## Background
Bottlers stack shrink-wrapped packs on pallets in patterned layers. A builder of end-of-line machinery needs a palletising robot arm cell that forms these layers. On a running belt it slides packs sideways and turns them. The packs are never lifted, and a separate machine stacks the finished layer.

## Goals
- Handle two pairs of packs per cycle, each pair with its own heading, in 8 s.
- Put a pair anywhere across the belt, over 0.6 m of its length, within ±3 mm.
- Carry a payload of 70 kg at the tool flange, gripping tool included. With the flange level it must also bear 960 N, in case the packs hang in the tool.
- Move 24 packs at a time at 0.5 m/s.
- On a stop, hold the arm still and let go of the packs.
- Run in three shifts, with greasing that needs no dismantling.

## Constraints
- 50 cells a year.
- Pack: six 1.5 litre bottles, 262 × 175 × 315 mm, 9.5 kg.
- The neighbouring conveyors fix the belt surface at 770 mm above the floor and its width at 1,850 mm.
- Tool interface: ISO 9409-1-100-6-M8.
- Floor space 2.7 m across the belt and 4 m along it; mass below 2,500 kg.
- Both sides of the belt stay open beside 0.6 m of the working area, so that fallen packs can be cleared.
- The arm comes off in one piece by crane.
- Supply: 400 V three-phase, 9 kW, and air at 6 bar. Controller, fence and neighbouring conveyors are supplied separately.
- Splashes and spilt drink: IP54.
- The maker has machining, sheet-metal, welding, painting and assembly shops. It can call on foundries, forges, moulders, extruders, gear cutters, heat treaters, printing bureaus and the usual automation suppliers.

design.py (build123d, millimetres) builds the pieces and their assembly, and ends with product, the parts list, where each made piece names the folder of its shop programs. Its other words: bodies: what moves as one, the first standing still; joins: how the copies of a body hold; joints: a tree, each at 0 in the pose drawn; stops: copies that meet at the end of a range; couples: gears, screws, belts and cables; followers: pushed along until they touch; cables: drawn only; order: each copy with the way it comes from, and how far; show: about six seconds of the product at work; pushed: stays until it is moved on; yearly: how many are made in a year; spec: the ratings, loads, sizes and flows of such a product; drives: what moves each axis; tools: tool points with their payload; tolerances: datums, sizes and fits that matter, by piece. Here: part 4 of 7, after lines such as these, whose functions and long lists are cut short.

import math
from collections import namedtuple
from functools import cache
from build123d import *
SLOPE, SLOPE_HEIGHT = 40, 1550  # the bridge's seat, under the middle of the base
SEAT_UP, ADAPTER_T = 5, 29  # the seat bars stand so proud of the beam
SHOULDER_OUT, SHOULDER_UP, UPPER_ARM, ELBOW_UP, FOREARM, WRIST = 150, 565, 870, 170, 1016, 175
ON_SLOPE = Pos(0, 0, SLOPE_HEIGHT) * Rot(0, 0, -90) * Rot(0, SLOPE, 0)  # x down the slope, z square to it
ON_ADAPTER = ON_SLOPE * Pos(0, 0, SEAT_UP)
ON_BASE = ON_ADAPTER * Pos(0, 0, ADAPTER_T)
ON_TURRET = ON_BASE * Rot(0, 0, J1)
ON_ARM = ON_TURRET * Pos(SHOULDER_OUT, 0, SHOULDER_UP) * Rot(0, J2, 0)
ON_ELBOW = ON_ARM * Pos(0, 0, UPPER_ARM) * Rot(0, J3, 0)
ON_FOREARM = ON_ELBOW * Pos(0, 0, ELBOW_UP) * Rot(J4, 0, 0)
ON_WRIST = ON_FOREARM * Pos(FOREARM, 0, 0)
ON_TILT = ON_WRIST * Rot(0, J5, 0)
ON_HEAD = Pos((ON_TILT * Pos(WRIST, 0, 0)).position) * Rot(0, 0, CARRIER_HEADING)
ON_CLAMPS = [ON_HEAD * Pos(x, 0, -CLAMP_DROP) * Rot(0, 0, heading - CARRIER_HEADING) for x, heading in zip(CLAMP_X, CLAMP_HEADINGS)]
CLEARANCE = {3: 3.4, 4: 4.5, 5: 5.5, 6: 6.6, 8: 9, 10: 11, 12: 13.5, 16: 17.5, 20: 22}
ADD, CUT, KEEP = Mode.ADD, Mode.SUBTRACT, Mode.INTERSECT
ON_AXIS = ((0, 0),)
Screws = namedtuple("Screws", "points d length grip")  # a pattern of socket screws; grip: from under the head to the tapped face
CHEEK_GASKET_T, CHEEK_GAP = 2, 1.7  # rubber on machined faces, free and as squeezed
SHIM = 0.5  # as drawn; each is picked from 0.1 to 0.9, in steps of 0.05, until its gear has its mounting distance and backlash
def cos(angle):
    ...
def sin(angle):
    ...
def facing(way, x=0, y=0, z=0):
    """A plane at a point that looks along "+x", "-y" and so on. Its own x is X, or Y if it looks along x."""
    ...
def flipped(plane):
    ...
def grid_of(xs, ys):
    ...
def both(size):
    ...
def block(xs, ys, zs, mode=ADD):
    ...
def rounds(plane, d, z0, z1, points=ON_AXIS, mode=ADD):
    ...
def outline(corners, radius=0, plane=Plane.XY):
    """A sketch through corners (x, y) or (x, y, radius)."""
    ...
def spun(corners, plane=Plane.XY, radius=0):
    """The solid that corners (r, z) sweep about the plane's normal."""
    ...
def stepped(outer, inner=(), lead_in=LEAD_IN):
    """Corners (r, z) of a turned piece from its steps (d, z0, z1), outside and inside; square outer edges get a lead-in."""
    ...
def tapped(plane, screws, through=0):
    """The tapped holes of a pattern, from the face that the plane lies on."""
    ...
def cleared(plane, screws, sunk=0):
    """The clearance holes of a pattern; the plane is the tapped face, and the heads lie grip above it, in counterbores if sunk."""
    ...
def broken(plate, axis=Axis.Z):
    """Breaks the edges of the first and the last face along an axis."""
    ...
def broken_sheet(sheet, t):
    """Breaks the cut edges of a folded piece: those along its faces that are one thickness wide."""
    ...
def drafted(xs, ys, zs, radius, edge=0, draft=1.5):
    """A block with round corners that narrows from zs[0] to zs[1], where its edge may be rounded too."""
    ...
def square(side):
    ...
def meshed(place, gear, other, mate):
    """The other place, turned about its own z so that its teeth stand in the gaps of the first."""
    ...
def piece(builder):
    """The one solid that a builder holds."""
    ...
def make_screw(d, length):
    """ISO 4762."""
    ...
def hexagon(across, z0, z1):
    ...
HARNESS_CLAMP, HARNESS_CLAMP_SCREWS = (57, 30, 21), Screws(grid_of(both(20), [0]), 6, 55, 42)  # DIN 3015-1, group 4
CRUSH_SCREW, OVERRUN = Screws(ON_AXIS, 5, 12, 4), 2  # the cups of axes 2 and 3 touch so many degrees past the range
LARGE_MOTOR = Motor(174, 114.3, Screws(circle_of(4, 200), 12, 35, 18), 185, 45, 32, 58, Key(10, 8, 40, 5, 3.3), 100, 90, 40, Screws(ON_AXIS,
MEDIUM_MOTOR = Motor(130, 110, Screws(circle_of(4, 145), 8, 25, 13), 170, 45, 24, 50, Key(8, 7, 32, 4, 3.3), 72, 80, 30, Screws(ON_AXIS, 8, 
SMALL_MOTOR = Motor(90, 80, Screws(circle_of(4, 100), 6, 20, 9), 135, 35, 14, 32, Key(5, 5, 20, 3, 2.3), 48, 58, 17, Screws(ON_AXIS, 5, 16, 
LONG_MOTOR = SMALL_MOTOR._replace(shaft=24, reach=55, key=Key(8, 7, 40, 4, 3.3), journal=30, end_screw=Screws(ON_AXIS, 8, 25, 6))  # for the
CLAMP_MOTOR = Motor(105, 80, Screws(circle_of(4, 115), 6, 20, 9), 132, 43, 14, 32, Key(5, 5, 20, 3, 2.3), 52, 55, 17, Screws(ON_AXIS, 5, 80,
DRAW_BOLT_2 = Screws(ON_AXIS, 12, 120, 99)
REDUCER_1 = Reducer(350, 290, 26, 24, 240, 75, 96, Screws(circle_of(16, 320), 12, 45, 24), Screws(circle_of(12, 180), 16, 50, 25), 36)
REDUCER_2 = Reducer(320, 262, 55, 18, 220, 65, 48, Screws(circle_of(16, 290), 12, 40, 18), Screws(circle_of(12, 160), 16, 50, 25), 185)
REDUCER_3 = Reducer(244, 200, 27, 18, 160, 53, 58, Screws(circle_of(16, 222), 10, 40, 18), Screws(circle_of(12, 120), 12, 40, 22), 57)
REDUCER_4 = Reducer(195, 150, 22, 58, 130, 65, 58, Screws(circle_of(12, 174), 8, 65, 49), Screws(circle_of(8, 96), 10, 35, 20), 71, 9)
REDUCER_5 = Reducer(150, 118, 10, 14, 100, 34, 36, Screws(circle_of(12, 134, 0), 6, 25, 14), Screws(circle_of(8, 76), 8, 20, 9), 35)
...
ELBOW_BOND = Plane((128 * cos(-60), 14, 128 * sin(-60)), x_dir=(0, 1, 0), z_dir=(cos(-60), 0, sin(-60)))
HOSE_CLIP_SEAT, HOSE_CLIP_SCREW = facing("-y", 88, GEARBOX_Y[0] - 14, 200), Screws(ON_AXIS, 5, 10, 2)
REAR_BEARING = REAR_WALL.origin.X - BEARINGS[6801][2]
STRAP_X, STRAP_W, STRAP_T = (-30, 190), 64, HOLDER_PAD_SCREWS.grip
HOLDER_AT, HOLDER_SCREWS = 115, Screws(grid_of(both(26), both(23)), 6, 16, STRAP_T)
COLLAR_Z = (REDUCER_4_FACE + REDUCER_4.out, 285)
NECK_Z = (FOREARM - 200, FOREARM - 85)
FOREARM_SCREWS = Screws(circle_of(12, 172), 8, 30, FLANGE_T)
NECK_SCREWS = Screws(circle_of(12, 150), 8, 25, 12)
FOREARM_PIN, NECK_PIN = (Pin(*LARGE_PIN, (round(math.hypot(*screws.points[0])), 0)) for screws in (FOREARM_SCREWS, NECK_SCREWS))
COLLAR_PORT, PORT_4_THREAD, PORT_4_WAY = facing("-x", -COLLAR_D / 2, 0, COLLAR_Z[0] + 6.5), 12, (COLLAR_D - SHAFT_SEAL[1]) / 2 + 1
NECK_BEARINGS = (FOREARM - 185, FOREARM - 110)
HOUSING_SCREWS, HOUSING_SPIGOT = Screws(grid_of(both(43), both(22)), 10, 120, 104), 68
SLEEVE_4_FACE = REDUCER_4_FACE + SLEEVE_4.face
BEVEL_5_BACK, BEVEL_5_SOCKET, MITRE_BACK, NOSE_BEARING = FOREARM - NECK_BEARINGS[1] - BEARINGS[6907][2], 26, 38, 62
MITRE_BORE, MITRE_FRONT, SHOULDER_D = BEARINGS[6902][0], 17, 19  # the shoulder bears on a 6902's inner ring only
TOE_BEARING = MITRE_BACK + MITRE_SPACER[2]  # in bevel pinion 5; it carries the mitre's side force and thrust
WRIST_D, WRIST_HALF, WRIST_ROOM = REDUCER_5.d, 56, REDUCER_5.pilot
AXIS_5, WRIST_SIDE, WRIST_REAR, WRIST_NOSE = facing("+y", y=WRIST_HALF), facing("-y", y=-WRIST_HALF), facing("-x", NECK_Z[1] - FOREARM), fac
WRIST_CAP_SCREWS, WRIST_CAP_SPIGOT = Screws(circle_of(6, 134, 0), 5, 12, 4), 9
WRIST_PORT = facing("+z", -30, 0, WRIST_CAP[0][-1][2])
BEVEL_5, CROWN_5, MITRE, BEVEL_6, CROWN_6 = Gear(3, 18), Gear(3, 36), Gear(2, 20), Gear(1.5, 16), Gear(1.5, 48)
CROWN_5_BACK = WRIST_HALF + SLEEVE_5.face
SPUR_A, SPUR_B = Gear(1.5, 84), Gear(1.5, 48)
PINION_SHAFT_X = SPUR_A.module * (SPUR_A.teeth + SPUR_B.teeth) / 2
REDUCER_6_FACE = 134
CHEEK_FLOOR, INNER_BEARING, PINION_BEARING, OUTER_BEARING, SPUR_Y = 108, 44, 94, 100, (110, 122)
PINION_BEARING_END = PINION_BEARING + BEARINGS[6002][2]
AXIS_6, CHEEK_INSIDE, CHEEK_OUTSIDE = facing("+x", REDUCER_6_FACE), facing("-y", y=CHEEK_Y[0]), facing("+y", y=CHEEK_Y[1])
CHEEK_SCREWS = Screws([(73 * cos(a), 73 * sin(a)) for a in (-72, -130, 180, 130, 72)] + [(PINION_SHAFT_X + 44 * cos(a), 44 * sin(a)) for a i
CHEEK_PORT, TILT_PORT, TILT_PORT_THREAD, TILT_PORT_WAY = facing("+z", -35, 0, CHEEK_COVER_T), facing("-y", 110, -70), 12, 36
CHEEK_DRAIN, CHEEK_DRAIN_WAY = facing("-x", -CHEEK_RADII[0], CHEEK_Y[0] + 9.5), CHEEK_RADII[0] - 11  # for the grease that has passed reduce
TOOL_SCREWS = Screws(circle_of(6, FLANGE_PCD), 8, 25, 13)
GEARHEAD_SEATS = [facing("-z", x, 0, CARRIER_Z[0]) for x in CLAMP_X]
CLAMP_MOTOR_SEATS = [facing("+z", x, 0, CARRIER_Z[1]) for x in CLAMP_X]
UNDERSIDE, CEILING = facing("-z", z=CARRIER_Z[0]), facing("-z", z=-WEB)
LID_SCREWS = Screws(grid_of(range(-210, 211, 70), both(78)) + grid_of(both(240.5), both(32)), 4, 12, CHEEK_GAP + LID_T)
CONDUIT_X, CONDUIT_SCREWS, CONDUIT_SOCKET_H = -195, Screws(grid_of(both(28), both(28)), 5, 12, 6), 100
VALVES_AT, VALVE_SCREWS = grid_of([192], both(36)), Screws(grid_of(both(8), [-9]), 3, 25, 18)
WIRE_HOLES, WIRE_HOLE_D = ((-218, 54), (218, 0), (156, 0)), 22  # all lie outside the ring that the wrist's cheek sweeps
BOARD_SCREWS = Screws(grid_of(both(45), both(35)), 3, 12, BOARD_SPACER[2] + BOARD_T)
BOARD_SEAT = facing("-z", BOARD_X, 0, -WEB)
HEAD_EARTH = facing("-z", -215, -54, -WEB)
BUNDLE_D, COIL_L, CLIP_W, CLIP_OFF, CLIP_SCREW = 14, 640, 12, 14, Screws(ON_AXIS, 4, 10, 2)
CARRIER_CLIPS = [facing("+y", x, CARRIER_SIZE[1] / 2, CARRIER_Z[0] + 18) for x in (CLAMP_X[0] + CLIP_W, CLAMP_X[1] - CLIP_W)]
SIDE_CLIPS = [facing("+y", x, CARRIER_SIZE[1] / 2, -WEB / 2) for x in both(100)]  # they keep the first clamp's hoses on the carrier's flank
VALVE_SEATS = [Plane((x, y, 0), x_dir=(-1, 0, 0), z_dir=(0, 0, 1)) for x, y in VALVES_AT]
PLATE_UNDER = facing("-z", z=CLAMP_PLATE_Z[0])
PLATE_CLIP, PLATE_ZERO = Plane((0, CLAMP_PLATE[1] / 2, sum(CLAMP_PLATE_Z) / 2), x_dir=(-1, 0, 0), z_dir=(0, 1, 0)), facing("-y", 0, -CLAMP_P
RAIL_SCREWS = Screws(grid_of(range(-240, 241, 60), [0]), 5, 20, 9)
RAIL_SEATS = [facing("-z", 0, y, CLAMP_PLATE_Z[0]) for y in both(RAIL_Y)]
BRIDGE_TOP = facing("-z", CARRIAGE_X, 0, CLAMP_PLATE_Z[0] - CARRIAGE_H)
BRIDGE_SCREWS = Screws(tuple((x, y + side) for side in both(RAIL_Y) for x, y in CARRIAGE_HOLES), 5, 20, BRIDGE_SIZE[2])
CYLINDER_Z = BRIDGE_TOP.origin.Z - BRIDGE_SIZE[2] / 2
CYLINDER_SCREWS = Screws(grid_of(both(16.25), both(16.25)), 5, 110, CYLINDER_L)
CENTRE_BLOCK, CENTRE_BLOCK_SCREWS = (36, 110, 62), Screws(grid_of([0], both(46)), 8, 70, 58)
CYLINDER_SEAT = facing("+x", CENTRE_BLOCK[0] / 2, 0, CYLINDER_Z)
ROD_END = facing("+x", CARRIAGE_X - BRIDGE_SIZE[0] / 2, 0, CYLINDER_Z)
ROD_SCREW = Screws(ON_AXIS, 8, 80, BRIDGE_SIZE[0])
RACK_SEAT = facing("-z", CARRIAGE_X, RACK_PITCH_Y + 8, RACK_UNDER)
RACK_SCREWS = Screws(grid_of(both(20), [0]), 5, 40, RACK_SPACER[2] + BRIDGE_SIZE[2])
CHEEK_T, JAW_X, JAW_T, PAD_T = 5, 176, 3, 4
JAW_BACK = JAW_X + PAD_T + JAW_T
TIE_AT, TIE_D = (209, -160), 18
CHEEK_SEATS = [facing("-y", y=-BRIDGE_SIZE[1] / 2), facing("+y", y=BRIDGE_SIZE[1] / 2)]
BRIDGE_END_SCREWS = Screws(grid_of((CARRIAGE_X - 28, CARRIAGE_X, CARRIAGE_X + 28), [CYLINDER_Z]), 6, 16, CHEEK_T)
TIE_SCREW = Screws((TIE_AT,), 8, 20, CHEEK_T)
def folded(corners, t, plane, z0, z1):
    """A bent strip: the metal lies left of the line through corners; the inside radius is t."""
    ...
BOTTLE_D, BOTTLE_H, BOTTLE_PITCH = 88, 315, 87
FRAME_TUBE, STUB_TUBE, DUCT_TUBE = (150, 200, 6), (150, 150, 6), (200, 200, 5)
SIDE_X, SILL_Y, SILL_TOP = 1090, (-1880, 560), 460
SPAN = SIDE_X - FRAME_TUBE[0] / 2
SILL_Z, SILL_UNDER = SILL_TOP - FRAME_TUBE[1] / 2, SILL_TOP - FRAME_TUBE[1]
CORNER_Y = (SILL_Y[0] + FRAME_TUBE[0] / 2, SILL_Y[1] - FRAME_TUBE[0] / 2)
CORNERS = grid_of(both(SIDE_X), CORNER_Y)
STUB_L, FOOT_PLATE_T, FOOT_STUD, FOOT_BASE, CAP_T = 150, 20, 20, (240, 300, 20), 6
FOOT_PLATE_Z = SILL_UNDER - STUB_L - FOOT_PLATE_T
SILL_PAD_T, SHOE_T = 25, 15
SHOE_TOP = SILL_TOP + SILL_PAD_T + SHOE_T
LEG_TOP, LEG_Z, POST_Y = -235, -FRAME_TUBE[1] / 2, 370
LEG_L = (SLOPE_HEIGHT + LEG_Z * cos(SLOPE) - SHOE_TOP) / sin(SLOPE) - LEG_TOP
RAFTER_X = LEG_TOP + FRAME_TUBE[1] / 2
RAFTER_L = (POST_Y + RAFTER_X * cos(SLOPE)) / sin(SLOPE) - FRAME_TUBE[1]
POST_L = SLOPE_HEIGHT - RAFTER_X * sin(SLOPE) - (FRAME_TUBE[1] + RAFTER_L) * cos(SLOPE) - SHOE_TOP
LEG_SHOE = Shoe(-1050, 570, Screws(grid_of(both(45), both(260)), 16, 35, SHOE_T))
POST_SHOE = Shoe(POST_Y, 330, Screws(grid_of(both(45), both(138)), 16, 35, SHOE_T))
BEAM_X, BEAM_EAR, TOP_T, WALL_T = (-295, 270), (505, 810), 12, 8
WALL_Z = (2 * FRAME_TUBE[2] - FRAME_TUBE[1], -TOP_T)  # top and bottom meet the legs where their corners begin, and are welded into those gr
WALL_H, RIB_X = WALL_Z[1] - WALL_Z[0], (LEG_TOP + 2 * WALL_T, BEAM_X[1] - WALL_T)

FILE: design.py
DUCTS_AT, EYES_AT, RIB_Y = grid_of([38], both(910)), grid_of([-315], both(SPAN - 50)), 280
ADAPTER_SIZE, ADAPTER_SCREWS = (530, 570), Screws(grid_of((-165, -55, 55, 165), both(165)), 16, 55, ADAPTER_T)
# two bars are let into the top, once the ribs have been welded through their windows; they are faced, tapped and reamed after welding
SEAT_BAR, SEAT_BAR_Y, SEAT_BAR_GAP = (410, 130, 28), 200, 0.2
SEAT_BAR_SCREWS = ADAPTER_SCREWS._replace(points=[(x, y - SEAT_BAR_Y) for x, y in ADAPTER_SCREWS.points if y > 0])
SEAT_BAR_PIN = (LOCATORS_AT[0][0], LOCATORS_AT[0][1] - SEAT_BAR_Y)

DUMP_VALVE_AT, DUMP_SCREWS, DUMP_PORTS = (-400, 0), Screws(grid_of(both(38), [0]), 5, 12, 4), (30, -25, 30)  # on the beam's rear wall
NAME_PLATE, NAME_PLATES_AT = (150, 105, 1.5), [(40, -SIDE_X, 0), (40, SIDE_X, 0), (-150, 925, 90)]
BRIDGE_EARTH_AT = (-270, 330)
VENT_D, VENTS_AT = 12, grid_of((-167, 212), both(735))
CORNER_SEAM = (-216, 800)  # beyond this x and y the top is made up by a corner plate, butt-welded in
SILL_HOLE, SILL_HOLE_D = facing("+z", 100, 0, FRAME_TUBE[1] / 2), 50  # over the front foot; a plug shuts it
BRACKETS_Y, FRAME_BOLT, SILL_SCREWS = (-1690, 100), Screws(ON_AXIS, 10, 20, 0), Screws(grid_of(both(25), [0]), 6, 12, 5)
SILL_SEATS = [Plane((y - SILL_Y[0], 0, FRAME_TUBE[1] / 2), x_dir=(0, 1, 0), z_dir=(0, 0, 1)) for y in BRACKETS_Y]
BOX_Y, BOX_GLAND, BOX_SCREWS = -130, (72, 80, 35), Screws(grid_of(both(62), [0]), 6, 12, 5)

BOND_Y = 10  # where the sill with the terminal box and the conveyor's frames are earthed, on masked spots
SILL_EARTH = facing("+z", BOND_Y - SILL_Y[0], 0, FRAME_TUBE[1] / 2)


@cache
def make_sill(with_box):
    with BuildPart() as sill:
        hollow_section(FRAME_TUBE, SILL_Y[1] - SILL_Y[0])
        for plane in SILL_SEATS:
            tapped(plane, SILL_SCREWS, FRAME_TUBE[2])
        rounds(SILL_HOLE, SILL_HOLE_D, -FRAME_TUBE[2], 0, mode=CUT)
        if with_box:
            tapped(facing("+z", BOX_Y - SILL_Y[0], 0, FRAME_TUBE[1] / 2), BOX_SCREWS, FRAME_TUBE[2])
            tapped(SILL_EARTH, EARTH_SCREW, FRAME_TUBE[2])
    return piece(sill)


@cache
def make_hole_plug():
    with BuildPart() as plug:
        add(spun(stepped([(SILL_HOLE_D + 0.04, -10, 0), (SILL_HOLE_D + 8, 0, 2)], [(SILL_HOLE_D - 4, -10, 0), (0, 0, 2)])))
    return piece(plug)


@cache
def make_plate(length, width, t, radius=0):
    with BuildPart() as plate:
        extrude(outline([(x * length, y * width) for x, y in square(1)], radius), t)
    return piece(plate)


@cache
def make_foot_plate():
    with BuildPart() as plate:
        add(make_plate(*STUB_TUBE[:2], FOOT_PLATE_T, 2 * STUB_TUBE[2]))
        rounds(Plane.XY, FOOT_STUD, 0, FOOT_PLATE_T, mode=CUT)
    return piece(plate)


FOOT_THREAD = (50, 160)


@cache
def make_machine_foot():
    with BuildPart() as foot:
        add(make_plate(*FOOT_BASE, 10))
        add(spun(stepped([(70, FOOT_BASE[2], 34), (FOOT_STUD, 34, FOOT_THREAD[1])], lead_in=1)))
        hexagon(30, 34, FOOT_THREAD[0])
        rounds(Plane.XY, 18, 0, FOOT_BASE[2], grid_of(both(90), both(120)), CUT)
    return piece(foot)


HEXAGONS = {6: (10, 4, 5.2), 10: (16, 6.4, 8.4), 20: (30, 12.5, 18)}  # across flats, height of a bolt's head and of a nut


@cache
def make_nut(d):
    """ISO 4032."""
    with BuildPart() as nut:
        hexagon(HEXAGONS[d][0], 0, HEXAGONS[d][2])
        rounds(Plane.XY, d, 0, HEXAGONS[d][2], mode=CUT)
    return piece(nut)


@cache
def make_bolt(d, length):
    """ISO 4017."""
    with BuildPart() as bolt:
        add(spun([(0, -length), (d / 2 - 0.6, -length), (d / 2, 0.6 - length), (d / 2, 0), (0, 0)]))
        hexagon(HEXAGONS[d][0], 0, HEXAGONS[d][1])
    return piece(bolt)


@cache
def make_sill_pad(shoe):
    with BuildPart() as pad:
        add(make_plate(FRAME_TUBE[0], shoe.length, SILL_PAD_T, 4))
        broken(pad)
        tapped(facing("+z", z=SILL_PAD_T), shoe.screws, SILL_PAD_T)
    return piece(pad)


@cache
def make_shoe(shoe):
    with BuildPart() as plate:
        add(make_plate(FRAME_TUBE[0], shoe.length, SHOE_T, 4))
        broken(plate)
        cleared(Plane.XY, shoe.screws)
    return piece(plate)


def beam_outline(rear):
    half = [(rear, SPAN), (BEAM_EAR[0], SPAN), (BEAM_X[1], BEAM_EAR[1], 2 * WALL_T)]
    with BuildSketch() as sketch:
        add(outline(half + [(x, -y, *r) for x, y, *r in half[::-1]]))
        with Locations(*DUCTS_AT):
            RectangleRounded(*[side - 2 * DUCT_TUBE[2] for side in DUCT_TUBE[:2]], DUCT_TUBE[2], mode=CUT)
    return sketch.sketch


def corner_room(side, gap, mode):
    block((CORNER_SEAM[0] - gap, BEAM_EAR[0] + 1), (side * (CORNER_SEAM[1] - gap), side * (SPAN + 1)), (0, TOP_T), mode)


def make_beam_top():
    with BuildPart() as top:
        extrude(beam_outline(BEAM_X[0]), TOP_T)
        with BuildSketch():
            with Locations(*[(x + 25, y) for x, y in EYES_AT]):
                SlotOverall(150, 100)
        extrude(amount=TOP_T)
        rounds(Plane.XY, 44, 0, TOP_T, EYES_AT, CUT)
        rounds(Plane.XY, VENT_D, 0, TOP_T, VENTS_AT, CUT)
        with BuildSketch():
            with Locations(*grid_of([0], both(SEAT_BAR_Y))):
                Rectangle(*[side + SEAT_BAR_GAP for side in SEAT_BAR[:2]])
        extrude(amount=TOP_T, mode=CUT)
        for side in (-1, 1):
            corner_room(side, SEAT_BAR_GAP / 2, CUT)
        broken(top)
        tapped(facing("+z", *BRIDGE_EARTH_AT, TOP_T), EARTH_SCREW, TOP_T)
    return piece(top)


@cache
def make_corner_plate():
    with BuildPart() as plate:
        extrude(beam_outline(BEAM_X[0]), TOP_T)
        corner_room(1, 0, KEEP)
        broken(plate)
    return piece(plate)


@cache
def make_seat_bar():
    """Its face at z = 0."""
    length, width, t = SEAT_BAR
    with BuildPart() as bar:
        block(both(length / 2), both(width / 2), (-t, 0))
        tapped(Plane.XY, SEAT_BAR_SCREWS, t)
        rounds(Plane.XY, LOCATOR[0], -t, 0, [SEAT_BAR_PIN], CUT)
    return piece(bar)


def make_beam_rear():
    with BuildPart() as wall:
        add(make_plate(2 * SPAN, WALL_H, WALL_T))
        tapped(facing("+z", *DUMP_VALVE_AT, WALL_T), DUMP_SCREWS, WALL_T)
    return piece(wall)


def make_dump_valve():
    """With its foot, push-in fittings, silencer and plug."""
    x, y, z = DUMP_PORTS
    with BuildPart() as valve:
        block(both(45), both(10), (0, DUMP_SCREWS.grip))
        add(drafted(both(22), (-45, 45), (0, 52), 4, 3))
        rounds(facing("+x", 0, y, z), 16, -x, x)
        rounds(facing("-x", 0, -y, z), 12, 0, x)
        rounds(facing("+y", z=z), 20, 44, 72)
        cleared(Plane.XY, DUMP_SCREWS)
    return piece(valve)


def make_beam_bottom():
    with BuildPart() as bottom:
        extrude(beam_outline(LEG_TOP), WALL_T)
        broken(bottom)
    return piece(bottom)


def make_beam_front():
    lean = math.degrees(math.atan2(BEAM_EAR[0] - BEAM_X[1], SPAN - BEAM_EAR[1]))
    knee = (BEAM_X[1] - WALL_T, BEAM_EAR[1] + WALL_T * math.tan(math.radians(lean / 2)))
    end = (knee[0] + (SPAN - knee[1]) * math.tan(math.radians(lean)), SPAN)
    with BuildPart() as wall:
        folded([end, knee, (knee[0], -knee[1]), (end[0], -end[1])], WALL_T, Plane.XY, *WALL_Z)
    return piece(wall)


def make_adapter_plate():
    with BuildPart() as plate:
        add(make_plate(*ADAPTER_SIZE, ADAPTER_T, 24))
        broken(plate)
        cleared(Plane.XY, ADAPTER_SCREWS)
        tapped(facing("+z", z=ADAPTER_T), FOOT_BOLTS, ADAPTER_T)
        rounds(Plane.XY, LOCATOR[0], 0, ADAPTER_T, LOCATORS_AT, CUT)
    return piece(plate)


def make_terminal_box():
    with BuildPart() as box:
        add(drafted(both(72), both(14), (0, BOX_SCREWS.grip), 6, draft=0.5))
        add(drafted(both(52), (-30, 110), (0, 75), 8, 3))
        rounds(facing("+x", 0, *BOX_GLAND[1:]), 20, *both(BOX_GLAND[0]))
        for x, d in ((-22, 40), (26, 28)):  # the sockets for the cabinet's drive and signal cables
            rounds(facing("+y", x, *BOX_GLAND[1:]), d, 0, 55)
        cleared(Plane.XY, BOX_SCREWS)
    return piece(box)


# ---------------------------------------------------------------- conveyor
# the line's fence, a product of its own, keeps hands from the belts' nips, the jaws and the arm
BELT_TOP, BELT_T, BELT_X = 770, 3, (5, 925)
BED_TOP = BELT_TOP - BELT_T
CHANNEL_X, CHANNEL_Y, CHANNEL_T, CHANNEL_LIP = 965, (-2830, SILL_Y[1]), 4, 30
CHANNEL_TOP, BED_HALF = BELT_TOP + 2, CHANNEL_X - CHANNEL_T
Roller = namedtuple("Roller", "y d axle flats")
DRUM, IDLER = Roller(400, 138, 30, 25), Roller(-2762, 108, 50, 40)
ROLLER_WALL, ROLLER_END = 12, 16  # the ends hold the bearings
FRAME_EARTH = facing("+x", CHANNEL_X, BOND_Y, 520)
V_GUIDE, V_PLAY, V_AT = (10, 6, 6), 0.5, BELT_X[1] - 15  # under each belt's outer edge: its widths and height; it runs in a groove of each roller
BED_EDGE, BED_REBATE = V_AT - 7, 25  # the bed is stepped down beside the guides
ROLLER_HALF, AXLE_OUT, AXLE_PLAY, TAKE_UP = BELT_X[1] + 5, 24, 0.4, 12
SLOT_PLAY, SLOTS = 0.5, {DRUM: (0, CHANNEL_Y[1] - DRUM.y), IDLER: (CHANNEL_Y[0] - IDLER.y, TAKE_UP)}  # open at the frames' ends, so that the rollers come out
DRUM_BRACKET = (106, 96, 8)
DRUM_BOLTS = Screws(grid_of(both(35), both(30)), FRAME_BOLT.d, 25, DRUM_BRACKET[2])
TRAY_PITCH, TRAY_T, TRAY_DEPTHS = 600, 3, (160, 75)
TRAYS_Y = [-2395 + TRAY_PITCH * k for k in range(5)]
TRAY_BOLTS = grid_of(both(170), [640])
TIE_BRACKET, TIE_BRACKET_T, TIE_BOLT_UP = (165, 135, 50), SILL_SCREWS.grip, 105
LUG_SIZE, LUG_Y, TAKE_UP_BOLT = (30, 40, 15), IDLER.y + 40, Screws(ON_AXIS, 10, 90, 0)  # it draws the idler out by up to 50, 1.5 % of the centres
TAKE_UP_OUT = IDLER.y + IDLER.axle / 2 + TAKE_UP_BOLT.length - LUG_Y
EYE_Y, EYE_Z, EYE_POST, EYE_CLAMP, EYE_CLAMP_Z = -2480, 800, (12, 240), (36, 56, 30), 600
EYE_SCREWS, SET_SCREW = Screws(grid_of(both(18), [0]), 4, 40, EYE_CLAMP[0]), (6, 8)
EYE_OUT, EYE_LENS, EYE_PLUG = EYE_CLAMP[0] - 14, 26, 26


def roller_z(roller):
    return BED_TOP - roller.d / 2


def axle_section(plane, roller, play=0, slot=(0, 0)):
    """The flatted end of an axle, or the slot in which it can move so far each way."""
    with BuildSketch(plane) as sketch:
        with Locations((sum(slot) / 2, 0)):
            SlotCenterToCenter(slot[1] - slot[0], roller.axle + play) if any(slot) else Circle((roller.axle + play) / 2)
        Rectangle(600, roller.flats + play, mode=KEEP)
    return sketch.sketch


@cache
def make_drum_bracket():
    """It holds the drum motor's axle against its torque."""
    with BuildPart() as bracket:
        add(make_plate(*DRUM_BRACKET, 8))
        extrude(axle_section(Plane.XY, DRUM, SLOT_PLAY), DRUM_BRACKET[2], mode=CUT)
        cleared(Plane.XY, DRUM_BOLTS)
    return piece(bracket)


@cache
def make_side_frame(side, deburred=True):
    """side: 1 on the right, -1 on the left."""
    web, lip = facing("+x", BED_HALF), CHANNEL_X - CHANNEL_LIP
    bolts = [(y + dy, z) for y in TRAYS_Y for dy, z in TRAY_BOLTS] + [(y, SILL_TOP + TIE_BOLT_UP) for y in BRACKETS_Y]
    with BuildPart() as frame:
        folded([(lip, SILL_TOP), (CHANNEL_X, SILL_TOP), (CHANNEL_X, CHANNEL_TOP), (lip, CHANNEL_TOP)], CHANNEL_T, Plane.XZ, -CHANNEL_Y[1], -CHANNEL_Y[0])
        for roller, slot in SLOTS.items():
            extrude(axle_section(facing("+x", BED_HALF, roller.y, roller_z(roller)), roller, SLOT_PLAY, slot), CHANNEL_T, mode=CUT)
        if deburred:
            broken_sheet(frame, CHANNEL_T)
        rounds(web, CLEARANCE[FRAME_BOLT.d], 0, CHANNEL_T, bolts, CUT)
        cleared(facing("+x", BED_HALF, DRUM.y, roller_z(DRUM)), DRUM_BOLTS)
        tapped(facing("+x", CHANNEL_X, EYE_Y, EYE_CLAMP_Z), EYE_SCREWS, CHANNEL_T)
        tapped(FRAME_EARTH, EARTH_SCREW, CHANNEL_T)
        if side < 0:
            mirror(about=Plane.YZ, mode=Mode.REPLACE)
    return piece(frame)


@cache
def make_bed_tray(deburred=True):
    half = TRAY_PITCH / 2 - 1
    side = [(BED_HALF, BED_TOP - TRAY_DEPTHS[0]), (BED_HALF, BED_TOP - BED_REBATE), (BED_EDGE, BED_TOP - BED_REBATE), (BED_EDGE, BED_TOP)]
    end = [(half, BED_TOP - TRAY_DEPTHS[1]), (half, BED_TOP)]
    with BuildPart() as tray:
        for plane, points, width in ((Plane.XZ, side, half), (Plane.YZ, end, BED_EDGE)):
            folded(points + [(-u, z) for u, z in points[::-1]], TRAY_T, plane, *both(width - 4 * TRAY_T))
        if deburred:
            broken_sheet(tray, TRAY_T)
        rounds(facing("+x"), CLEARANCE[FRAME_BOLT.d], -BED_HALF, BED_HALF, TRAY_BOLTS, CUT)
    return piece(tray)


@cache
def make_tie_bracket():
    """Its corner at the origin, its bolts in the plane y = 0."""
    (length, height, width), t = TIE_BRACKET, TIE_BRACKET_T
    back = width / 2
    with BuildPart() as bracket:
        extrude(outline([(3 * t, 2 * t), (length, 2 * t), (length, 4 * t), (4 * t, height), (2 * t, height), (2 * t, 3 * t), (3 * t, 3 * t)], plane=facing("-y", y=back)), t)
        folded([(-back, 0), (back, 0), (back, 3 * t)], t, Plane.YZ, 3 * t, length)
        folded([(3 * t, back), (0, back), (0, -back)], t, Plane.XY, 3 * t, height)
        cleared(facing("+z", SIDE_X - CHANNEL_X), SILL_SCREWS)
        rounds(Plane.YZ, CLEARANCE[FRAME_BOLT.d], 0, t, [(0, TIE_BOLT_UP)], CUT)
    return piece(bracket)


def make_roller_axle(roller):
    with BuildPart() as axle:
        rounds(facing("+x"), roller.axle, *both(BED_HALF - AXLE_PLAY))
        extrude(axle_section(facing("+x"), roller), CHANNEL_X + AXLE_OUT, both=True)
    return piece(axle)


def make_roller_shell(roller):
    with BuildPart() as shell:
        inner = ROLLER_HALF - ROLLER_END
        ends = [(roller.axle + 0.06, -ROLLER_HALF, -inner), (roller.d - 2 * ROLLER_WALL, -inner, inner), (roller.axle + 0.06, inner, ROLLER_HALF)]
        add(spun(stepped([(roller.d, *both(ROLLER_HALF))], ends, 1), facing("+x")))
        (wide, narrow, deep), r = [size + 2 * V_PLAY for size in V_GUIDE], roller.d / 2
        for x in both(V_AT):
            add(spun([(r + 1, -wide / 2), (r, -wide / 2), (r - deep, -narrow / 2), (r - deep, narrow / 2), (r, wide / 2), (r + 1, wide / 2)], facing("+x", x)), mode=CUT)
    return piece(shell)


def belt_run(inset):
    """The outline round both rollers, so far inside their shells."""
    a, b = [Vector(roller.y, roller_z(roller)) for roller in (DRUM, IDLER)]
    lean = 2 * math.degrees(math.atan2(b.Y - a.Y, a.X - b.X))
    (ra, rb), up, down = [roller.d / 2 - inset for roller in (DRUM, IDLER)], Vector(0, 1), Vector(-sin(lean), -cos(lean))
    with BuildSketch(Plane.YZ) as sketch:
        with BuildLine():
            Line(a + up * ra, b + up * rb)
            ThreePointArc(b + up * rb, b - Vector(rb, 0), b + down * rb)
            Line(b + down * rb, a + down * ra)
            ThreePointArc(a + down * ra, a + Vector(ra, 0), a + up * ra)
        make_face()
    return sketch.sketch


def make_belt(side):
    """side: 1 on the right, -1 on the left, where the same belt is turned round."""
    wide, narrow, deep = V_GUIDE
    with BuildPart() as belt:
        extrude(belt_run(-BELT_T).moved(Pos(BELT_X[0])), BELT_X[1] - BELT_X[0], dir=(1, 0, 0))
        extrude(belt_run(deep).moved(Pos(V_AT)), narrow / 2, both=True, mode=CUT)
        for way in (-1, 1):
            foot, crest = belt_run(0).moved(Pos(V_AT + way * wide / 2)), belt_run(deep).moved(Pos(V_AT + way * narrow / 2))
            extrude(foot, V_AT, dir=(way, 0, 0), mode=CUT)
            loft([foot, crest], ruled=True, mode=CUT)
        if side < 0:
            mirror(about=Plane.YZ, mode=Mode.REPLACE)
    return piece(belt)


@cache
def make_take_up_lug():
    with BuildPart() as lug:
        add(make_plate(*LUG_SIZE))
        tapped(facing("+z", z=LUG_SIZE[2]), TAKE_UP_BOLT, LUG_SIZE[2])
    return piece(lug)


@cache
def make_post_clamp():
    """x runs out from the side frame."""
    out, width, height = EYE_CLAMP
    with BuildPart() as clamp:
        block((0, out), both(width / 2), both(height / 2))
        rounds(Plane.XY, EYE_POST[0] + 0.1, *both(height / 2), [(EYE_OUT, 0)], CUT)
        cleared(facing("+x"), EYE_SCREWS)
        rounds(facing("+x"), SET_SCREW[0], EYE_OUT, out, mode=CUT)
    return piece(clamp)


@cache
def make_rod(d, length):
    with BuildPart() as rod:
        rounds(Plane.XY, d, 0, length)
    return piece(rod)


def make_stud(d, length):
    with BuildPart() as stud:
        add(spun([(0, -length), (0.4 * d, -length), (d / 2, 0.1 * d - length), (d / 2, 0), (0, 0)]))
    return piece(stud)


@cache
def make_pin(d, length):
    with BuildPart() as pin:
        add(spun(stepped([(d, 0, length)], lead_in=0.1 * d)))
    return piece(pin)


@cache
def make_set_screw(d, length):
    """ISO 4026."""
    with BuildPart() as screw:
        add(spun(stepped([(d, -length, 0)], lead_in=0.1 * d)))
        with BuildSketch():
            RegularPolygon(d / 4, 6, major_radius=False)
        extrude(amount=-d / 2, mode=CUT)
    return piece(screw)


@cache
def make_photo_eye():
    """On its own rod clip; it looks toward -x."""
    with BuildPart() as eye:
        add(drafted((-18, 14), (-12, 44), (-14, 14), 3, draft=0.5))
        rounds(facing("-x", 0, EYE_LENS), 18, 0, 24)
        rounds(facing("+x", 0, EYE_LENS), 10, 0, EYE_PLUG)
        rounds(Plane.XY, EYE_POST[0], -14, 14, mode=CUT)
    return piece(eye)


# ---------------------------------------------------------------- where the pieces stand
def at(place, plane, turn=0):
    return place * plane.location * Rot(0, 0, turn)


HERE = Location()
ALONG_FOREARM, BACK_FROM_WRIST = at(ON_FOREARM, facing("+x")), at(ON_WRIST, facing("-x"))
MAIN_MOTORS = [at(ON_TURRET, flipped(MOTOR_1_SEAT), -90), at(ON_TURRET, flipped(MOTOR_2_SEAT), 90)]
ELBOW_MOTORS = [at(ON_ELBOW, flipped(MOTOR_3_SEAT))]
WRIST_MOTORS = [at(ON_ELBOW, flipped(plane), turn) for plane, turn in zip(WRIST_MOTOR_SEATS, (180, 180, -90))]
CLAMP_MOTORS = [at(ON_HEAD, flipped(plane), turn) for plane, turn in zip(CLAMP_MOTOR_SEATS, (-90, 180))]
ON_CENTRE_GEAR = ON_TURRET * Pos(0, 0, DRUM_FOOT - SLEEVE_1.face)
MAIN_ROTORS = [meshed(ON_CENTRE_GEAR, CENTRE_GEAR, at(ON_TURRET, MOTOR_1_SEAT), PINION_1) * Rot(180, 0, 0), at(ON_TURRET, flipped(MOTOR_2_SEAT))]
ON_CENTRE_GEAR_3 = at(ON_ELBOW, facing("-y", y=ELBOW_FACE + SLEEVE_3.face))
ELBOW_ROTORS = [meshed(ON_CENTRE_GEAR_3, CENTRE_GEAR_3, at(ON_ELBOW, MOTOR_3_SEAT), PINION_3) * Rot(180, 0, 0)]
WRIST_ROTORS = [meshed(ALONG_FOREARM, gear, place, p.gear) for gear, place, p in zip(WRIST_GEARS, WRIST_MOTORS, WRIST_PINIONS)]
CLAMP_ROTORS = [at(ON_HEAD, flipped(plane)) for plane in CLAMP_MOTOR_SEATS]
ON_CROWN_5 = meshed(BACK_FROM_WRIST, BEVEL_5, at(ON_WRIST, facing("+y")), CROWN_5)
ON_CROSS_SHAFT = meshed(BACK_FROM_WRIST, MITRE, at(ON_WRIST, facing("+y")), MITRE)
ON_PINION_SHAFT = meshed(ON_CROSS_SHAFT, SPUR_A, at(ON_TILT, facing("+y", PINION_SHAFT_X)), SPUR_B)
ON_CROWN_6 = meshed(ON_PINION_SHAFT, BEVEL_6, at(ON_TILT, facing("+x", PINION_SHAFT_X)), CROWN_6)
CASES = {1: at(ON_TURRET, DRUM_SEAT), 2: at(ON_TURRET, AXIS_2), 3: at(ON_ELBOW, AXIS_3), 4: at(ON_ELBOW, AXIS_4), 5: at(ON_WRIST, AXIS_5), 6: at(ON_TILT, AXIS_6)}
CARRIERS = {
    1: at(ON_BASE, DRUM_SEAT),
    2: at(ON_ARM, hub_plane(LOWER_HUB, BARREL_FACE)),
    3: at(ON_ARM, hub_plane(UPPER_HUB, ELBOW_FACE)),
    4: ALONG_FOREARM * Pos(0, 0, REDUCER_4_FACE),
    5: at(ON_TILT, AXIS_5),
    6: at(ON_HEAD, facing("-z", z=WRIST - REDUCER_6_FACE)),
}
REDUCERS = {1: REDUCER_1, 2: REDUCER_2, 3: REDUCER_3, 4: REDUCER_4, 5: REDUCER_5, 6: REDUCER_6}
INPUT_5, INPUT_6 = ON_CROWN_5 * Pos(0, 0, WRIST_HALF), ON_CROWN_6 * Pos(0, 0, REDUCER_6_FACE - PINION_SHAFT_X)
GEARHEADS = [at(ON_HEAD, plane) for plane in GEARHEAD_SEATS]
GEARHEAD_OUTPUTS = [at(place, facing("-z", z=GEARHEAD.out)) for place in ON_CLAMPS]
ON_JAWS = [place * Rot(0, 0, turn) for place in ON_CLAMPS for turn in (0, 180)]
CYLINDERS = [at(place, CYLINDER_SEAT, 180 * (k % 2)) for k, place in enumerate(ON_JAWS)]
JAW_BACKS = [at(place, facing("+x", JAW_BACK)) for place in ON_JAWS]
NECK_RINGS = [ALONG_FOREARM * Pos(0, 0, z) for z in NECK_BEARINGS]
WRIST_RINGS = [ON_CROSS_SHAFT * Pos(0, 0, z) for z in (CROWN_5_BACK, OUTER_BEARING)] + [ON_PINION_SHAFT * Pos(0, 0, INNER_BEARING), BACK_FROM_WRIST * Pos(0, 0, TOE_BEARING)]
PINION_RING = ON_PINION_SHAFT * Pos(0, 0, PINION_BEARING)
END_RINGS = [ALONG_FOREARM * Pos(0, 0, z) for z in (FOREARM + NOSE_BEARING, REAR_BEARING)]
ON_CHEEK_COVER = at(ON_TILT, CHEEK_OUTSIDE) * Pos(0, 0, CHEEK_GAP)
CIRCLIPS = [place * Pos(0, 0, SPUR_Y[1]) for place in (ON_CROSS_SHAFT, ON_PINION_SHAFT)] + [at(place, facing("-z", z=MITRE_FRONT)) for place in (BACK_FROM_WRIST, ON_CROSS_SHAFT)]
SMALL_SHIMS = [place * Pos(0, 0, z) for place in (BACK_FROM_WRIST, ON_CROSS_SHAFT) for z in (MITRE_BACK - SHIM, MITRE_FRONT)] + [ON_PINION_SHAFT * Pos(0, 0, z) for z in (INNER_BEARING - SHIM, PINION_BEARING_END)]
NIPPLES = [at(ON_TURRET, plane) for plane in TURRET_PORTS] + [at(ON_ELBOW, plane) for plane in ELBOW_PORTS] + [at(at(ON_WRIST, WRIST_SIDE), WRIST_PORT), at(ON_CHEEK_COVER, CHEEK_PORT)]
HUB_PORTS = [at(ON_ARM, hub_port(hub)) for hub in (LOWER_HUB, UPPER_HUB)]
DRAIN_PLUGS = [at(ON_BASE, BASE_PORT), *[place * Pos(0, 0, drain_pipe_length(hub)) for place, hub in zip(HUB_PORTS, (LOWER_HUB, UPPER_HUB))], at(ALONG_FOREARM, COLLAR_PORT), at(ON_TILT, CHEEK_DRAIN), at(ON_TILT, TILT_PORT)]
GREASE_FITTINGS = [at(ON_BASE, TABLE_PORT), at(ON_BASE, flipped(BASE_PORT.offset(-BASE_ROOF)))]
ON_GUIDE = at(ON_BASE, GUIDE_SEAT)
CRUSH_PLACES = [at(ON_GUIDE, plane) for plane in CRUSH_1] + [at(ON_TURRET, plane) for plane in CRUSH_2] + [at(ON_ARM, plane) for plane in CRUSH_3]
HARNESS_CLAMPS = [at(ON_ARM, plane) for plane in HARNESS_SEATS]
CLOCKED = [place * Pos(*carrier_pin(r).at, r.out) for place, r in [*zip(CARRIERS.values(), REDUCERS.values()), *[(place, GEARHEAD) for place in GEARHEAD_OUTPUTS]]]
LARGE_PINS, SMALL_PINS = CLOCKED[:4] + [ALONG_FOREARM * Pos(*pin.at, z) for pin, z in ((FOREARM_PIN, COLLAR_Z[1]), (NECK_PIN, NECK_Z[0]))], CLOCKED[4:]
LOCATORS = [ON_ADAPTER * Pos(x, y, -SEAT_BAR[2]) * Rot(0, 0, math.degrees(math.atan2(y, x)) + 90) for x, y in LOCATORS_AT]
GROMMETS = [ON_HEAD * Pos(x, y) * Rot(0, 0, turn) for (x, y), turn in zip(WIRE_HOLES, (0, 90, 0))]
P_CLIPS = [at(ON_HEAD, plane) for plane in CARRIER_CLIPS] + [at(place, PLATE_CLIP) for place in ON_CLAMPS] + [at(ON_HEAD, plane) for plane in SIDE_CLIPS]
ON_BEAM_REAR = at(ON_SLOPE, facing("+x", LEG_TOP + WALL_T, 0, sum(WALL_Z) / 2))
ON_DUMP_VALVE = at(ON_BEAM_REAR, facing("-z", *DUMP_VALVE_AT))
HUB_ENDS = [at(ON_ARM, hub_plane(hub, hub.end)) for hub in (LOWER_HUB, UPPER_HUB)]
GLANDS = [at(ON_TURRET, TURRET_GLAND), HUB_ENDS[1] * Pos(0, 0, UPPER_HUB.screws.grip), *[at(ON_ELBOW, plane) for plane in HOSE_GLANDS]]
POCKET_BRACKETS = [ON_BASE * Pos(0, 0, BLOCK_TOP) * Rot(0, 0, turn) for turn in (0, 180)]
EYE_BOLT_PLACES = [place * Pos(x, y, BRACKET_T) for place in POCKET_BRACKETS for x, y in EYE_BOLTS.points]
ON_PLATE = at(ON_BASE, TAIL) * Pos(0, 0, CHEEK_GAP + PLATE_T)
STUD_SIDES, LUG_TURNS = [ON_PLATE * Pos(*STUD_AT, -PLATE_T) * Rot(180, 0, 0), ON_PLATE * Pos(STUD_AT)], ([90], [70, 115])  # inside and outside
UNDER_LUGS = STUD_WASHER[2] + HEXAGONS[EARTH_STUD[0]][2]
CABLE_LUGS = [side * Pos(0, 0, UNDER_LUGS + n * CABLE_LUG_T) * Rot(0, 0, turn) for side, turns in zip(STUD_SIDES, LUG_TURNS) for n, turn in enumerate(turns)]
STUD_WASHERS = [side * Pos(0, 0, z) for side, turns in zip(STUD_SIDES, LUG_TURNS) for z in (0, UNDER_LUGS + len(turns) * CABLE_LUG_T)]
ON_LEFT_SILL, ON_RIGHT_SILL = [Pos(x, SILL_Y[0], SILL_Z) * Rot(0, 0, 90) for x in both(SIDE_X)]

EARTH_POINTS = [at(ON_BASE, BASE_EARTH), ON_SLOPE * Pos(BRIDGE_EARTH_AT), at(ON_TURRET, TURRET_EARTH), at(ON_ELBOW, ELBOW_EARTH), at(ON_HEAD, HEAD_EARTH), at(ON_ARM, ARM_EARTH), at(ON_ELBOW, ELBOW_BOND)]
EARTH_POINTS += [at(ON_LEFT_SILL, SILL_EARTH), at(HERE, facing("-x", -CHANNEL_X, *tuple(FRAME_EARTH.origin)[1:])), at(HERE, FRAME_EARTH)]
ON_HOSE_CLIP = at(ON_ELBOW, HOSE_CLIP_SEAT)
ON_STRAP = at(ON_ELBOW, HOLDER_PAD)
ON_HOLDER = ON_STRAP * Pos(HOLDER_AT, 0, STRAP_T)
SIDES = [HERE, Rot(0, 0, 180)]
SHOES = {shoe: [Pos(x, shoe.y, SILL_TOP) for x in both(SIDE_X)] for shoe in (LEG_SHOE, POST_SHOE)}
TIE_BRACKETS = [Pos(0, y, SILL_TOP) * side * Pos(CHANNEL_X, 0, 0) for side in SIDES for y in BRACKETS_Y]
FRAME_BOLT_PLACES = [at(Pos(0, y, 0) * side, facing("+x", CHANNEL_X, dy, z)) for side in SIDES for y in TRAYS_Y for dy, z in TRAY_BOLTS]
FRAME_BOLT_PLACES += [at(place, facing("+x", TIE_BRACKET_T, 0, TIE_BOLT_UP)) for place in TIE_BRACKETS]
FRAME_NUT_PLACES = [at(place, facing("-z", z=-CHANNEL_T - (TRAY_T if k < 4 * len(TRAYS_Y) else TIE_BRACKET_T))) for k, place in enumerate(FRAME_BOLT_PLACES)]
DRUM_SEATS = [at(Pos(0, DRUM.y, roller_z(DRUM)) * side, facing("+x", CHANNEL_X)) for side in SIDES]
LUGS = [at(HERE, facing("+y", x, LUG_Y, roller_z(IDLER))) for x in both(CHANNEL_X + LUG_SIZE[0] / 2)]
POST_CLAMPS = [Pos(0, EYE_Y, EYE_CLAMP_Z) * side * Pos(CHANNEL_X, 0, 0) for side in SIDES]
PHOTO_EYES = [place * Pos(EYE_OUT, 0, EYE_Z - EYE_CLAMP_Z) * Rot(turn, 0, 0) for place, turn in zip(POST_CLAMPS, (0, 180))]  # one is upside down, so that the lenses face each other
ON_BOX = Pos(-SIDE_X, BOX_Y, SILL_TOP) * Rot(0, 0, 90)
PACK_PAIRS = [Pos(x, y, BELT_TOP) * Rot(0, 0, turn) for x, y, turn in ((-590, -290, 0), (-80, -560, 0), (-290, -2450, 90), (650, 170, 0), (280, 260, 0), (-90, 260, 0), (-560, 260, 0))]
HELD_PAIRS = [place * Pos(0, 0, BELT_TOP - place.position.Z) for place in ON_CLAMPS]
PACKS = [place * Pos(x, 0, 0) for place in PACK_PAIRS + HELD_PAIRS for x in both(JAW_X - (BOTTLE_PITCH + BOTTLE_D) / 2)]

# each pattern of socket screws: the places of its tapped face, and the pattern
SCREWED = {
    "Leg bolt": ([place * Pos(0, 0, SILL_PAD_T) for place in SHOES[LEG_SHOE]], LEG_SHOE.screws),
    "Post bolt": ([place * Pos(0, 0, SILL_PAD_T) for place in SHOES[POST_SHOE]], POST_SHOE.screws),
    "Adapter screw": ([ON_ADAPTER], ADAPTER_SCREWS),
    "Dump valve screw": ([ON_DUMP_VALVE], DUMP_SCREWS),
    "Stop guide screw": ([ON_GUIDE], GUIDE_SCREWS),
    "Sill screw": ([place * Pos(SIDE_X - CHANNEL_X, 0, 0) for place in TIE_BRACKETS], SILL_SCREWS),
    "Terminal box screw": ([ON_BOX], BOX_SCREWS),
    "Post clamp screw": ([at(place, facing("+x")) for place in POST_CLAMPS], EYE_SCREWS),
    "Foot bolt": ([ON_BASE], FOOT_BOLTS),
    "Pocket screw": (POCKET_BRACKETS, BRACKET_SCREWS),
    "Connector plate screw": ([at(ON_BASE, TAIL)], TAIL_SCREWS),
    **{f"{name} socket screw": ([ON_PLATE * Pos(socket.at)], socket_screws(socket)) for name, socket in (("Power", POWER_SOCKET), ("Signal", SIGNAL_SOCKET))},
    "Floor screw": ([at(ON_BASE, LEDGE)], FLOOR_SCREWS),
    "Battery box screw": ([ON_PLATE * Pos(BATTERY_AT)], BATTERY_SCREWS),
    "Earth screw": (EARTH_POINTS, EARTH_SCREW),
    **{f"Case {k} screw": ([CASES[k]], r.case_screws) for k, r in REDUCERS.items()},
    **{f"Carrier {k} screw": ([CARRIERS[k] * Pos(0, 0, r.out)], r.out_screws) for k, r in REDUCERS.items()},
    "Centre gear screw": ([ON_CENTRE_GEAR], SLEEVE_1.screws),
    "Main motor screw": ([at(place, facing("-z")) for place in MAIN_MOTORS], LARGE_MOTOR.screws),
    "Main pinion screw": ([MAIN_ROTORS[0] * Pos(0, 0, LARGE_MOTOR.reach)], LARGE_MOTOR.end_screw),
    "Draw bolt 2": ([MAIN_ROTORS[1] * Pos(0, 0, LARGE_MOTOR.reach)], DRAW_BOLT_2),
    "Centre gear 3 screw": ([ON_CENTRE_GEAR_3], SLEEVE_3.screws),
    "Pinion 3 screw": ([ELBOW_ROTORS[0] * Pos(0, 0, MEDIUM_MOTOR.reach)], MEDIUM_MOTOR.end_screw),
    "Gearhead draw bolt": ([place * Pos(0, 0, CLAMP_MOTOR.reach) for place in CLAMP_ROTORS], CLAMP_MOTOR.end_screw),
    "Shoulder cover screw": ([at(ON_TURRET, RIM)], rim_screws()),
    "Stop dog screw": ([at(ON_TURRET, LUG_SIDE)], DOG_SCREWS),
    "Crush buffer screw": (CRUSH_PLACES, CRUSH_SCREW),
    "Harness clamp screw": (HARNESS_CLAMPS, HARNESS_CLAMP_SCREWS),
    "Lower cap screw": (HUB_ENDS[:1], LOWER_HUB.screws),
    "Upper cap screw": (HUB_ENDS[1:], UPPER_HUB.screws),
    "Elbow motor screw": ([at(place, facing("-z")) for place in ELBOW_MOTORS], MEDIUM_MOTOR.screws),
    "Wrist motor screw": ([at(place, facing("-z")) for place in WRIST_MOTORS], SMALL_MOTOR.screws),
    "Wrist pinion screw": ([place * Pos(0, 0, LONG_MOTOR.reach) for place in WRIST_ROTORS[:2]], LONG_MOTOR.end_screw),
    "Pinion 6 screw": ([WRIST_ROTORS[2] * Pos(0, 0, SMALL_MOTOR.reach)], SMALL_MOTOR.end_screw),
    "Gear 4 screw": ([at(ALONG_FOREARM, facing("-z", z=SLEEVE_4_FACE))], SLEEVE_4.screws),
    "Wrist motor cover screw": ([at(ON_ELBOW, WRIST_COVER_SEAT)], WRIST_COVER_SCREWS),
    "Side cover screw": ([at(ON_ELBOW, SIDE_COVER_SEAT)], SIDE_COVER_SCREWS),
    "Hose clip screw": ([ON_HOSE_CLIP], HOSE_CLIP_SCREW),
    "Strap screw": ([ON_STRAP], HOLDER_PAD_SCREWS),
    "Holder screw": ([at(ON_HOLDER, facing("-z"))], HOLDER_SCREWS),
    "Forearm screw": ([ALONG_FOREARM * Pos(0, 0, COLLAR_Z[1])], FOREARM_SCREWS),
    "Neck screw": ([ALONG_FOREARM * Pos(0, 0, NECK_Z[0])], NECK_SCREWS),
    "Wrist housing screw": ([at(ON_WRIST, WRIST_REAR)], HOUSING_SCREWS),
    "Wrist cap screw": ([at(ON_WRIST, WRIST_SIDE)], WRIST_CAP_SCREWS),
    "Crown 5 screw": ([at(INPUT_5, facing("-z", z=SLEEVE_5.face))], SLEEVE_5.screws),
    "Crown 6 screw": ([at(INPUT_6, facing("-z", z=SLEEVE_6.face))], SLEEVE_6.screws),
    "Cheek cover screw": ([at(ON_TILT, CHEEK_OUTSIDE)], CHEEK_SCREWS),
    "Tool screw": ([at(ON_HEAD, facing("-z"))], TOOL_SCREWS),
    "Lid screw": ([at(ON_HEAD, UNDERSIDE)], LID_SCREWS),
    "Board screw": ([at(ON_HEAD, BOARD_SEAT)], BOARD_SCREWS),
    "Conduit socket screw": ([ON_HEAD * Pos(CONDUIT_X, 0, 0)], CONDUIT_SCREWS),
    "Valve screw": ([at(ON_HEAD, plane) for plane in VALVE_SEATS], VALVE_SCREWS),
    "Clip screw": (P_CLIPS, CLIP_SCREW),
    "Gearhead screw": (GEARHEADS, GEARHEAD.case_screws),
    "Clamp motor screw": ([at(place, facing("-z")) for place in CLAMP_MOTORS], CLAMP_MOTOR.screws),
    "Clamp plate screw": ([at(place, facing("-z")) for place in ON_CLAMPS], GEARHEAD.out_screws),
    "Rail screw": ([at(place, plane) for place in ON_CLAMPS for plane in RAIL_SEATS], RAIL_SCREWS),
    "Centre block screw": ([at(place, PLATE_UNDER) for place in ON_CLAMPS], CENTRE_BLOCK_SCREWS),
    "Cylinder screw": (CYLINDERS, CYLINDER_SCREWS),
    "Bridge screw": ([at(place, BRIDGE_TOP) for place in ON_JAWS], BRIDGE_SCREWS),
    "Rack screw": ([at(place, RACK_SEAT) for place in ON_JAWS], RACK_SCREWS),
    "Rod screw": ([at(place, ROD_END) for place in ON_JAWS], ROD_SCREW),
    "Cheek screw": ([at(place, plane) * Pos(0, side * CYLINDER_Z) for place in ON_JAWS for plane, side in zip(CHEEK_SEATS, (1, -1))], BRIDGE_END_SCREWS._replace(points=[(x, 0) for x, _ in BRIDGE_END_SCREWS.points])),
    "Tie rod screw": ([at(place, plane) * Pos(TIE_AT[0], side * TIE_AT[1]) for place in ON_JAWS for plane, side in zip(CHEEK_SEATS, (1, -1))], TIE_SCREW._replace(points=ON_AXIS)),
}


COVERS = ("Shoulder cover screw", "Wrist motor cover screw", "Side cover screw", "Floor screw")
SPACER_PLACES = [(name, place * Pos(x, y)) for name in COVERS for place in SCREWED[name][0] for x, y in SCREWED[name][1].points]


def screwed(name):
    places, screws = SCREWED[name]
    return [place * Pos(x, y, screws.grip) * make_screw(screws.d, screws.length) for place in places for x, y in screws.points]


if __name__ == "__main__":
    assembly = Compound(children=[
        # bridge
        ON_LEFT_SILL * make_sill(True),  # Left sill-1
        ON_RIGHT_SILL * make_sill(False),  # Right sill-1
        *[at(place, SILL_HOLE) * make_hole_plug() for place in (ON_LEFT_SILL, ON_RIGHT_SILL)],  # Hole plug
        *[Pos(-SPAN, y, SILL_Z) * make_tube(FRAME_TUBE, 2 * SPAN) for y in CORNER_Y],  # Cross member
        *[place * make_plate(*FRAME_TUBE[:2], CAP_T, 2 * FRAME_TUBE[2]) for x in both(SIDE_X) for place in (at(HERE, facing("-y", x, SILL_Y[0], SILL_Z)), at(HERE, facing("+y", x, SILL_Y[1], SILL_Z)), at(ON_SLOPE, facing("-x", LEG_TOP, x, LEG_Z)))],  # End cap
        *[Pos(x, y, SILL_UNDER) * Rot(0, 90, 0) * make_tube(STUB_TUBE, STUB_L) for x, y in CORNERS],  # Stub
        *[Pos(x, y, FOOT_PLATE_Z) * make_foot_plate() for x, y in CORNERS],  # Foot plate
        *[Pos(x, y, 0) * make_machine_foot() for x, y in CORNERS],  # Machine foot
        *[at(HERE, facing("-z", x, y, FOOT_PLATE_Z)) * make_nut(FOOT_STUD) for x, y in CORNERS],  # Lock nut
        *[place * make_sill_pad(LEG_SHOE) for place in SHOES[LEG_SHOE]],  # Leg pad
        *[place * make_sill_pad(POST_SHOE) for place in SHOES[POST_SHOE]],  # Post pad
        *[place * Pos(0, 0, SILL_PAD_T) * make_shoe(LEG_SHOE) for place in SHOES[LEG_SHOE]],  # Leg shoe
        *[place * Pos(0, 0, SILL_PAD_T) * make_shoe(POST_SHOE) for place in SHOES[POST_SHOE]],  # Post shoe
        *[ON_SLOPE * Pos(LEG_TOP, y, LEG_Z) * make_tube(FRAME_TUBE, LEG_L, 0, 90 - SLOPE) for y in both(SIDE_X)],  # Raking leg
        *[Plane((x, POST_Y, SHOE_TOP), (0, 0, 1), (0, 1, 0)).location * make_tube(FRAME_TUBE, POST_L, 0, SLOPE / 2) for x in both(SIDE_X)],  # Post
        *[ON_SLOPE * Pos(RAFTER_X, y, -FRAME_TUBE[1] - RAFTER_L) * Rot(0, -90, 0) * make_tube(FRAME_TUBE, RAFTER_L, -SLOPE / 2) for y in both(SIDE_X)],  # Rafter
        ON_SLOPE * Pos(0, 0, -TOP_T) * make_beam_top(),  # Beam top-1
        *[ON_SLOPE * place * make_corner_plate() for place in (Rot(180, 0, 0), Pos(0, 0, -TOP_T))],  # Corner plate
        ON_SLOPE * Pos(0, 0, WALL_Z[0] - WALL_T) * make_beam_bottom(),  # Beam bottom-1
        ON_SLOPE * make_beam_front(),  # Beam front-1
        ON_BEAM_REAR * make_beam_rear(),  # Beam rear-1
        *[at(ON_SLOPE, facing("+y", sum(RIB_X) / 2, y - WALL_T / 2, sum(WALL_Z) / 2)) * make_plate(RIB_X[1] - RIB_X[0], WALL_H, WALL_T) for y in both(RIB_Y)],  # Beam rib
        *[ON_SLOPE * Pos(x, y, WALL_Z[1]) * Rot(0, 90, 0) * make_tube(DUCT_TUBE, WALL_H) for x, y in DUCTS_AT],  # Duct
        *[ON_SLOPE * Pos(x, y) * Rot(0, 0, turn) * make_plate(*NAME_PLATE, 3) for x, y, turn in NAME_PLATES_AT],  # Name plate
        *[ON_ADAPTER * side * Pos(0, SEAT_BAR_Y, 0) * make_seat_bar() for side in SIDES],  # Seat bar
        ON_ADAPTER * make_adapter_plate(),  # Adapter plate-1
        LOCATORS[0] * make_locator(False),  # Round locating pin-1
        LOCATORS[1] * make_locator(True),  # Flatted locating pin-1
        ON_DUMP_VALVE * make_dump_valve(),  # Dump valve-1
        ON_BOX * make_terminal_box(),  # Terminal box-1
        # conveyor
        make_side_frame(-1),  # Left side frame-1
        make_side_frame(1),  # Right side frame-1
        *[Pos(0, y, 0) * make_bed_tray() for y in TRAYS_Y],  # Bed tray
        *[place * make_tie_bracket() for place in TIE_BRACKETS],  # Tie bracket
        *[place * make_bolt(FRAME_BOLT.d, FRAME_BOLT.length) for place in FRAME_BOLT_PLACES],  # Frame bolt
        *[place * make_nut(FRAME_BOLT.d) for place in FRAME_NUT_PLACES],  # Frame nut
